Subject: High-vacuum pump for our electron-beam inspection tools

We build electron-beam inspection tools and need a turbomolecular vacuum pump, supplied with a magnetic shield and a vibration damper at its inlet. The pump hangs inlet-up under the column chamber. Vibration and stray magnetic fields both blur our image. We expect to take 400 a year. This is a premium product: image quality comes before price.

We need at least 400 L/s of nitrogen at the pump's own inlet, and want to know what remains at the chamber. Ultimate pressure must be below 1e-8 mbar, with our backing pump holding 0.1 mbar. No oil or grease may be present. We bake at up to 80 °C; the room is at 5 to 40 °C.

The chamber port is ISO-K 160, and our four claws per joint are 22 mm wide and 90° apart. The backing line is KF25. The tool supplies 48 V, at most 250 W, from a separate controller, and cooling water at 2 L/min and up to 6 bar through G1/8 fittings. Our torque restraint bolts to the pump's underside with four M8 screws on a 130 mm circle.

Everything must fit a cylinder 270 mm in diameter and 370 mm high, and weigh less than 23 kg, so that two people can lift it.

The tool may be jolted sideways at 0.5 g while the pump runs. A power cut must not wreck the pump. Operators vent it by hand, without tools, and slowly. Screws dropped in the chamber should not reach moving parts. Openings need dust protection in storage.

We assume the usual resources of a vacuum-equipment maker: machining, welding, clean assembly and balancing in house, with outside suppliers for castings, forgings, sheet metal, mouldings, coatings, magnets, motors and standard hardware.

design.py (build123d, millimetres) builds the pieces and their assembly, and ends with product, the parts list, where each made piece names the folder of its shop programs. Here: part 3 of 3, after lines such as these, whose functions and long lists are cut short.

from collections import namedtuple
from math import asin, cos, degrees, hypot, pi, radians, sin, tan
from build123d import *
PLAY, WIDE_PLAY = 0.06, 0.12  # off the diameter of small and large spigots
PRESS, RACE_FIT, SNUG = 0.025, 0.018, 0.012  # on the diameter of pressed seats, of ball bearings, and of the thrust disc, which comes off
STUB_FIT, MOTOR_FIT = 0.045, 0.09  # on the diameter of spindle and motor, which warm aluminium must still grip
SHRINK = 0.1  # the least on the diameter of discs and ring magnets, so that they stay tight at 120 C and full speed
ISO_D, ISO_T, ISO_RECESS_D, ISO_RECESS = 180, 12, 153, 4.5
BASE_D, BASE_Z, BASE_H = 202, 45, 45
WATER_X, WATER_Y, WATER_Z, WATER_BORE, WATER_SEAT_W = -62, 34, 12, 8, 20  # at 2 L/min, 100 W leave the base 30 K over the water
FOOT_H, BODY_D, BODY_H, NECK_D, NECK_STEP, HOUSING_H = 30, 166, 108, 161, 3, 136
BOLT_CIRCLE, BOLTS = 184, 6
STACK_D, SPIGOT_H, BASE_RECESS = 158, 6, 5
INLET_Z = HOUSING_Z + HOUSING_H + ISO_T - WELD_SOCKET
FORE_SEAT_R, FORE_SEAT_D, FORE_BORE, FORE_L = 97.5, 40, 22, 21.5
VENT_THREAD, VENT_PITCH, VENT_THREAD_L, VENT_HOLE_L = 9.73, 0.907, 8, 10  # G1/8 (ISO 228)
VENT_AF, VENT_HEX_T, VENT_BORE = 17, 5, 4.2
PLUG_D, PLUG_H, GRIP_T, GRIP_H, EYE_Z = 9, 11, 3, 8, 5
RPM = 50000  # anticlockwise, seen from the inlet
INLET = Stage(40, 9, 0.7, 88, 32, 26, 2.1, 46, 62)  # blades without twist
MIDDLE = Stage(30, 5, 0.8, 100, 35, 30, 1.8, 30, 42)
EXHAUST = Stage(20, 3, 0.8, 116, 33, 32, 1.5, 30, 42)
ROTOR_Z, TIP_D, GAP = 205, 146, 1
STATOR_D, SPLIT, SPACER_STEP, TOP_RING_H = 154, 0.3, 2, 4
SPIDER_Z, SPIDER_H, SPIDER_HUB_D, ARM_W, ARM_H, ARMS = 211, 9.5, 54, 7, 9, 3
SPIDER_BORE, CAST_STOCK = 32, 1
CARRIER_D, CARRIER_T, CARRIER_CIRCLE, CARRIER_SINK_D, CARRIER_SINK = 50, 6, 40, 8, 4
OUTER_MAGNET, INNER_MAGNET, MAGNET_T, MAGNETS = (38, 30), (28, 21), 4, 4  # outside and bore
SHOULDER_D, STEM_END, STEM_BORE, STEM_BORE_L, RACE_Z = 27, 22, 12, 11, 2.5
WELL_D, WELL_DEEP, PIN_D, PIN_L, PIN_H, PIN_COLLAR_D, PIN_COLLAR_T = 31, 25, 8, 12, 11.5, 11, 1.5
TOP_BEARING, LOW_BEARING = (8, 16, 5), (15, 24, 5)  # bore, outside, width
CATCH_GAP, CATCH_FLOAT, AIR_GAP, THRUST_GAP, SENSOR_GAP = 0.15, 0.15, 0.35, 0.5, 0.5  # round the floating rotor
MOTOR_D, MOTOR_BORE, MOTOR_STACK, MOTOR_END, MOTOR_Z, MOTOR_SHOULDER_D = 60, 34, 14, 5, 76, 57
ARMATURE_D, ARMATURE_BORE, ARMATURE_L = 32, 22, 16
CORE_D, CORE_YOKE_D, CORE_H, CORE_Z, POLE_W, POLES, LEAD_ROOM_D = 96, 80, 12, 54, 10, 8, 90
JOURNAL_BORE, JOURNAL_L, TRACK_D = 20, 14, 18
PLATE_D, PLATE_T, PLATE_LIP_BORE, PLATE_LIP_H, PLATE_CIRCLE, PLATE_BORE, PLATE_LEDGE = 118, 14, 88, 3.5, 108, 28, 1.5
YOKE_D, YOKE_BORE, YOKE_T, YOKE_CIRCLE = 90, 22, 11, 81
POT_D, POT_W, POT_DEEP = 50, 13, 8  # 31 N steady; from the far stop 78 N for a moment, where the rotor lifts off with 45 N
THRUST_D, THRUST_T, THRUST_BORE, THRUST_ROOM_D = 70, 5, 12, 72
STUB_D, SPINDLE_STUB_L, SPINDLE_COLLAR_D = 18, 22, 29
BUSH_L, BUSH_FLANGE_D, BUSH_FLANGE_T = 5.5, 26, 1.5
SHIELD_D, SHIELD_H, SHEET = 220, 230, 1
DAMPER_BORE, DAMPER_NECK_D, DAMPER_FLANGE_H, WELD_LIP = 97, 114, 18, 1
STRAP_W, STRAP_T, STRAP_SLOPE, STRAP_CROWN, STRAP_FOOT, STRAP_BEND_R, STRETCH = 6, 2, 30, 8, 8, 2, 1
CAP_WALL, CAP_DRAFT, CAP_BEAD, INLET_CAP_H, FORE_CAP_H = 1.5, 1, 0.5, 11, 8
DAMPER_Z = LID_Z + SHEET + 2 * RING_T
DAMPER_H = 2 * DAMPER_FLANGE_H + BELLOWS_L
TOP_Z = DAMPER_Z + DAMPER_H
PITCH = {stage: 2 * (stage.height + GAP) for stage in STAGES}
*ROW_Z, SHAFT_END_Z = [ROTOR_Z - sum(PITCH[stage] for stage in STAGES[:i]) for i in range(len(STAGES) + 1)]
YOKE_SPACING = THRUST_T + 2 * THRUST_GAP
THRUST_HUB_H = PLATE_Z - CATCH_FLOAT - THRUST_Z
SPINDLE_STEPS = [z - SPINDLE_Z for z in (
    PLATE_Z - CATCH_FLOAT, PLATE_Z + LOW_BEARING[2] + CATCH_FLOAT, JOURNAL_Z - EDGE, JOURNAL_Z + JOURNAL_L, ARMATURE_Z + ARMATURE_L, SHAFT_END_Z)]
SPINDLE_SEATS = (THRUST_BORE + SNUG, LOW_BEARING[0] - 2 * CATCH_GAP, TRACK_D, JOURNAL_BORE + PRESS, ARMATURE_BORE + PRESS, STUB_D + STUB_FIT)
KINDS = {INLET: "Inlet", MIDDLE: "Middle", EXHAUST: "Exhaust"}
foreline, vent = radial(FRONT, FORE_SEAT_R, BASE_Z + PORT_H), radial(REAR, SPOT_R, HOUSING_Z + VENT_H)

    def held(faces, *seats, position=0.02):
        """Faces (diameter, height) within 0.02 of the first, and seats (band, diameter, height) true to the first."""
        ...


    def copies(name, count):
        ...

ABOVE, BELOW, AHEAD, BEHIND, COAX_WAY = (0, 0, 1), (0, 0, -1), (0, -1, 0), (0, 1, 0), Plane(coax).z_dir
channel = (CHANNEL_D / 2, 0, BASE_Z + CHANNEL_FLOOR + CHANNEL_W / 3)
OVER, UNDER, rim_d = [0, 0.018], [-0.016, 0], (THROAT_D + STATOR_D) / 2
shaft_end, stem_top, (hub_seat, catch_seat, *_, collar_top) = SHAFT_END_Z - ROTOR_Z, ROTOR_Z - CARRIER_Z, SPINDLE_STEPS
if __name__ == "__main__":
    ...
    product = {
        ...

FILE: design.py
        "spec": {
            "mates": [["Damper flange-2", "ISO-K160 flange", [0, 0, TOP_Z], ABOVE], ["Damper flange-1", "ISO-K160 flange", [0, 0, DAMPER_Z], BELOW],
                      ["Inlet flange-1", "ISO-K160 flange", [0, 0, INLET_Z], ABOVE],
                      ["Foreline stub-1", "KF25 flange", (foreline * Pos(0, 0, FORE_L)).position, AHEAD]],
            "vacuum": ["Housing-1", "Inlet flange-1", "Base-1", "Lower cover-1", "Foreline stub-1", "Bellows-1", *copies("Damper flange", 2)],
            "mbar": 1e-8, "bake_c": 80, "range_c": [5, 40],
            "rpm": RPM, "volts": 48, "watts": 220, "size": [SHIELD_D, None, TOP_Z + CAP_WALL],
            # The atmosphere on the bellows' mean area; the vented pump hanging on the straps
            "loads": [{"on": "Damper flange-2", "newtons": 950, "way": BELOW},
                      {"on": "Strap-1", "newtons": 185, "way": ABOVE, "at": [0, 0, DAMPER_Z + (DAMPER_H + STRETCH) / 2]}],
            "flows": [
                {"of": "nitrogen", "in": [0, DAMPER_BORE / 4, DAMPER_Z + ISO_T], "out": channel, "bore": 2 * EXHAUST.nose},  # between the blades
                {"of": "nitrogen", "in": channel, "out": (foreline * Pos(0, 0, FORE_L / 2)).position, "bore": FORE_BORE - 2},
                {"of": "air", "bar": 1, "in": (vent * Pos(PLUG_D - 2, 0, VENT_HEX_T + 1)).position, "out": (vent * Pos(0, 0, -VENT_HOLE_L - 5)).position,
                 "open": {"vent": 1080}, "shut": {"vent": 0}, "bore": 1},
                {"of": "water", "bar": 6, "in": [WATER_X, 1 - WATER_Y, WATER_Z], "out": [WATER_X, WATER_Y - 1, WATER_Z], "bore": WATER_BORE},
            ],
        },
        # At the worst, the landed thrust disc keeps 0.1 from the yokes, and the landed blades 0.2 from the stators
        "tolerances": {
            "Base": held([(PLATE_CIRCLE, BASE_RECESS), (rim_d, SHAFT_END_Z + GAP - BASE_Z), (BOLT_CIRCLE, BASE_H)],
                         ("H7", CORE_D, CORE_Z - BASE_Z + 5), ("JS6", MOTOR_D - MOTOR_FIT, MOTOR_Z - BASE_Z + 5), ("H8", STACK_D, BASE_RECESS - 1),
                         ("h7", STACK_D - PLAY, BASE_H + 3), ("h8", STATOR_D - WIDE_PLAY, BASE_H + SPIGOT_H + 1), position=0.03),
            "Lower cover": held([(BOLT_CIRCLE, BASE_Z)], ("h8", STACK_D - WIDE_PLAY, BASE_Z + 2), position=0.05),
            "Housing": held([(BOLT_CIRCLE, 0)], ("H7", STACK_D, BODY_H / 2), ("H8", STATOR_D, BODY_H + 2), position=0.03),
            "Spider": held([(CARRIER_CIRCLE, SPIDER_H)], ("H7", SPIDER_BORE, SPIDER_H / 2), position=0.03),
            **{f"{name} stator half": held([(rim_d, -kind.height), (rim_d, 0)], ("h8", STATOR_D - WIDE_PLAY, -1), position=0.05)
               for kind, name in KINDS.items()},
            **{name: held([(rim_d, 0), (rim_d, top)], ("h7", STACK_D - WIDE_PLAY, -1), ("H8", STATOR_D, -1), ("h8", STATOR_D - WIDE_PLAY, top - 1),
                          position=0.05)
               for name, top in [("Top ring", TOP_RING_H), *[(f"{KINDS[kind]} spacer", kind.height + 2 * GAP) for kind in KINDS]]},
            "Rotor shaft": held([(SPINDLE_COLLAR_D - 5, shaft_end), (INLET.hub_d - 5, 0)],
                                (OVER, MIDDLE.bore + SHRINK, shaft_end + 5), (OVER, INLET.bore + SHRINK, -5), ("JS6", STUB_D, shaft_end + 5),
                                (UNDER, OUTER_MAGNET[0] - SHRINK, -MAGNET_T), ("JS6", PIN_D, -WELL_DEEP - 5), position=0.03),
            **{f"{name} rotor disc": held([(kind.hub_d - 5, 0), (kind.hub_d - 5, -PITCH[kind]), (kind.hub_d + 5, -kind.height)],
                                          (UNDER, kind.bore, -kind.height)) for kind, name in KINDS.items()},
            "Spindle": held([(SPINDLE_COLLAR_D - 5, collar_top), (TRACK_D - 2, catch_seat), (THRUST_BORE + 1.5, hub_seat)],
                            *[("js5", d, z + 3) for d, z in zip(SPINDLE_SEATS, (0, *SPINDLE_STEPS[:4], collar_top))][::-1], position=0.01),
            "Journal stack": held([(ARMATURE_D - 5, JOURNAL_L)], ("JS5", JOURNAL_BORE, 5), ("h6", ARMATURE_D, 5), position=0.01),
            "Thrust disc": held([(TRACK_D - 3, THRUST_HUB_H), (THRUST_D - 5, THRUST_T), (THRUST_D - 5, 0)],
                                ("JS5", THRUST_BORE, THRUST_T), ("h8", THRUST_D, THRUST_T / 2), position=0.03),
            "Touchdown pin": held([(PIN_COLLAR_D - 1, 0)], ("js5", PIN_D + PRESS, -5), ("js6", TOP_BEARING[0] - 2 * CATCH_GAP, 5), position=0.01),
            "Magnet carrier": held([(CARRIER_CIRCLE, 0), (SHOULDER_D - 3, stem_top)], ("h6", INNER_MAGNET[1] - PLAY / 2, stem_top - 5),
                                   ("JS6", TOP_BEARING[1] - RACE_FIT, stem_top - STEM_END + 5), ("h7", SPIDER_BORE - PLAY / 2, -5), position=0.03),
            "Bearing plate": held([(POT_D, 0), (YOKE_BORE + 1, LOW_BEARING[2]), (PLATE_CIRCLE, PLATE_T)],
                                  ("JS6", LOW_BEARING[1] - RACE_FIT, 3), ("h7", CORE_D - PLAY / 2, PLATE_T + 1), position=0.03),
            "Radial core": held([(CORE_D - 5, CORE_H)], ("h6", CORE_D - PLAY, 5), ("H7", ARMATURE_D + 2 * AIR_GAP, 5)),
            "Axial yoke": held([(YOKE_CIRCLE, 0), (YOKE_CIRCLE, YOKE_T), (YOKE_BORE + 5, YOKE_T)], ("JS6", YOKE_BORE, 5), position=0.05),
            "Yoke spacer": held([(YOKE_CIRCLE, 0), (YOKE_CIRCLE, YOKE_SPACING)]),
            "Sensor bush": held([(BUSH_FLANGE_D - 2, 0)], ("js6", YOKE_BORE + PRESS, 2), position=0.05),
        },
    }
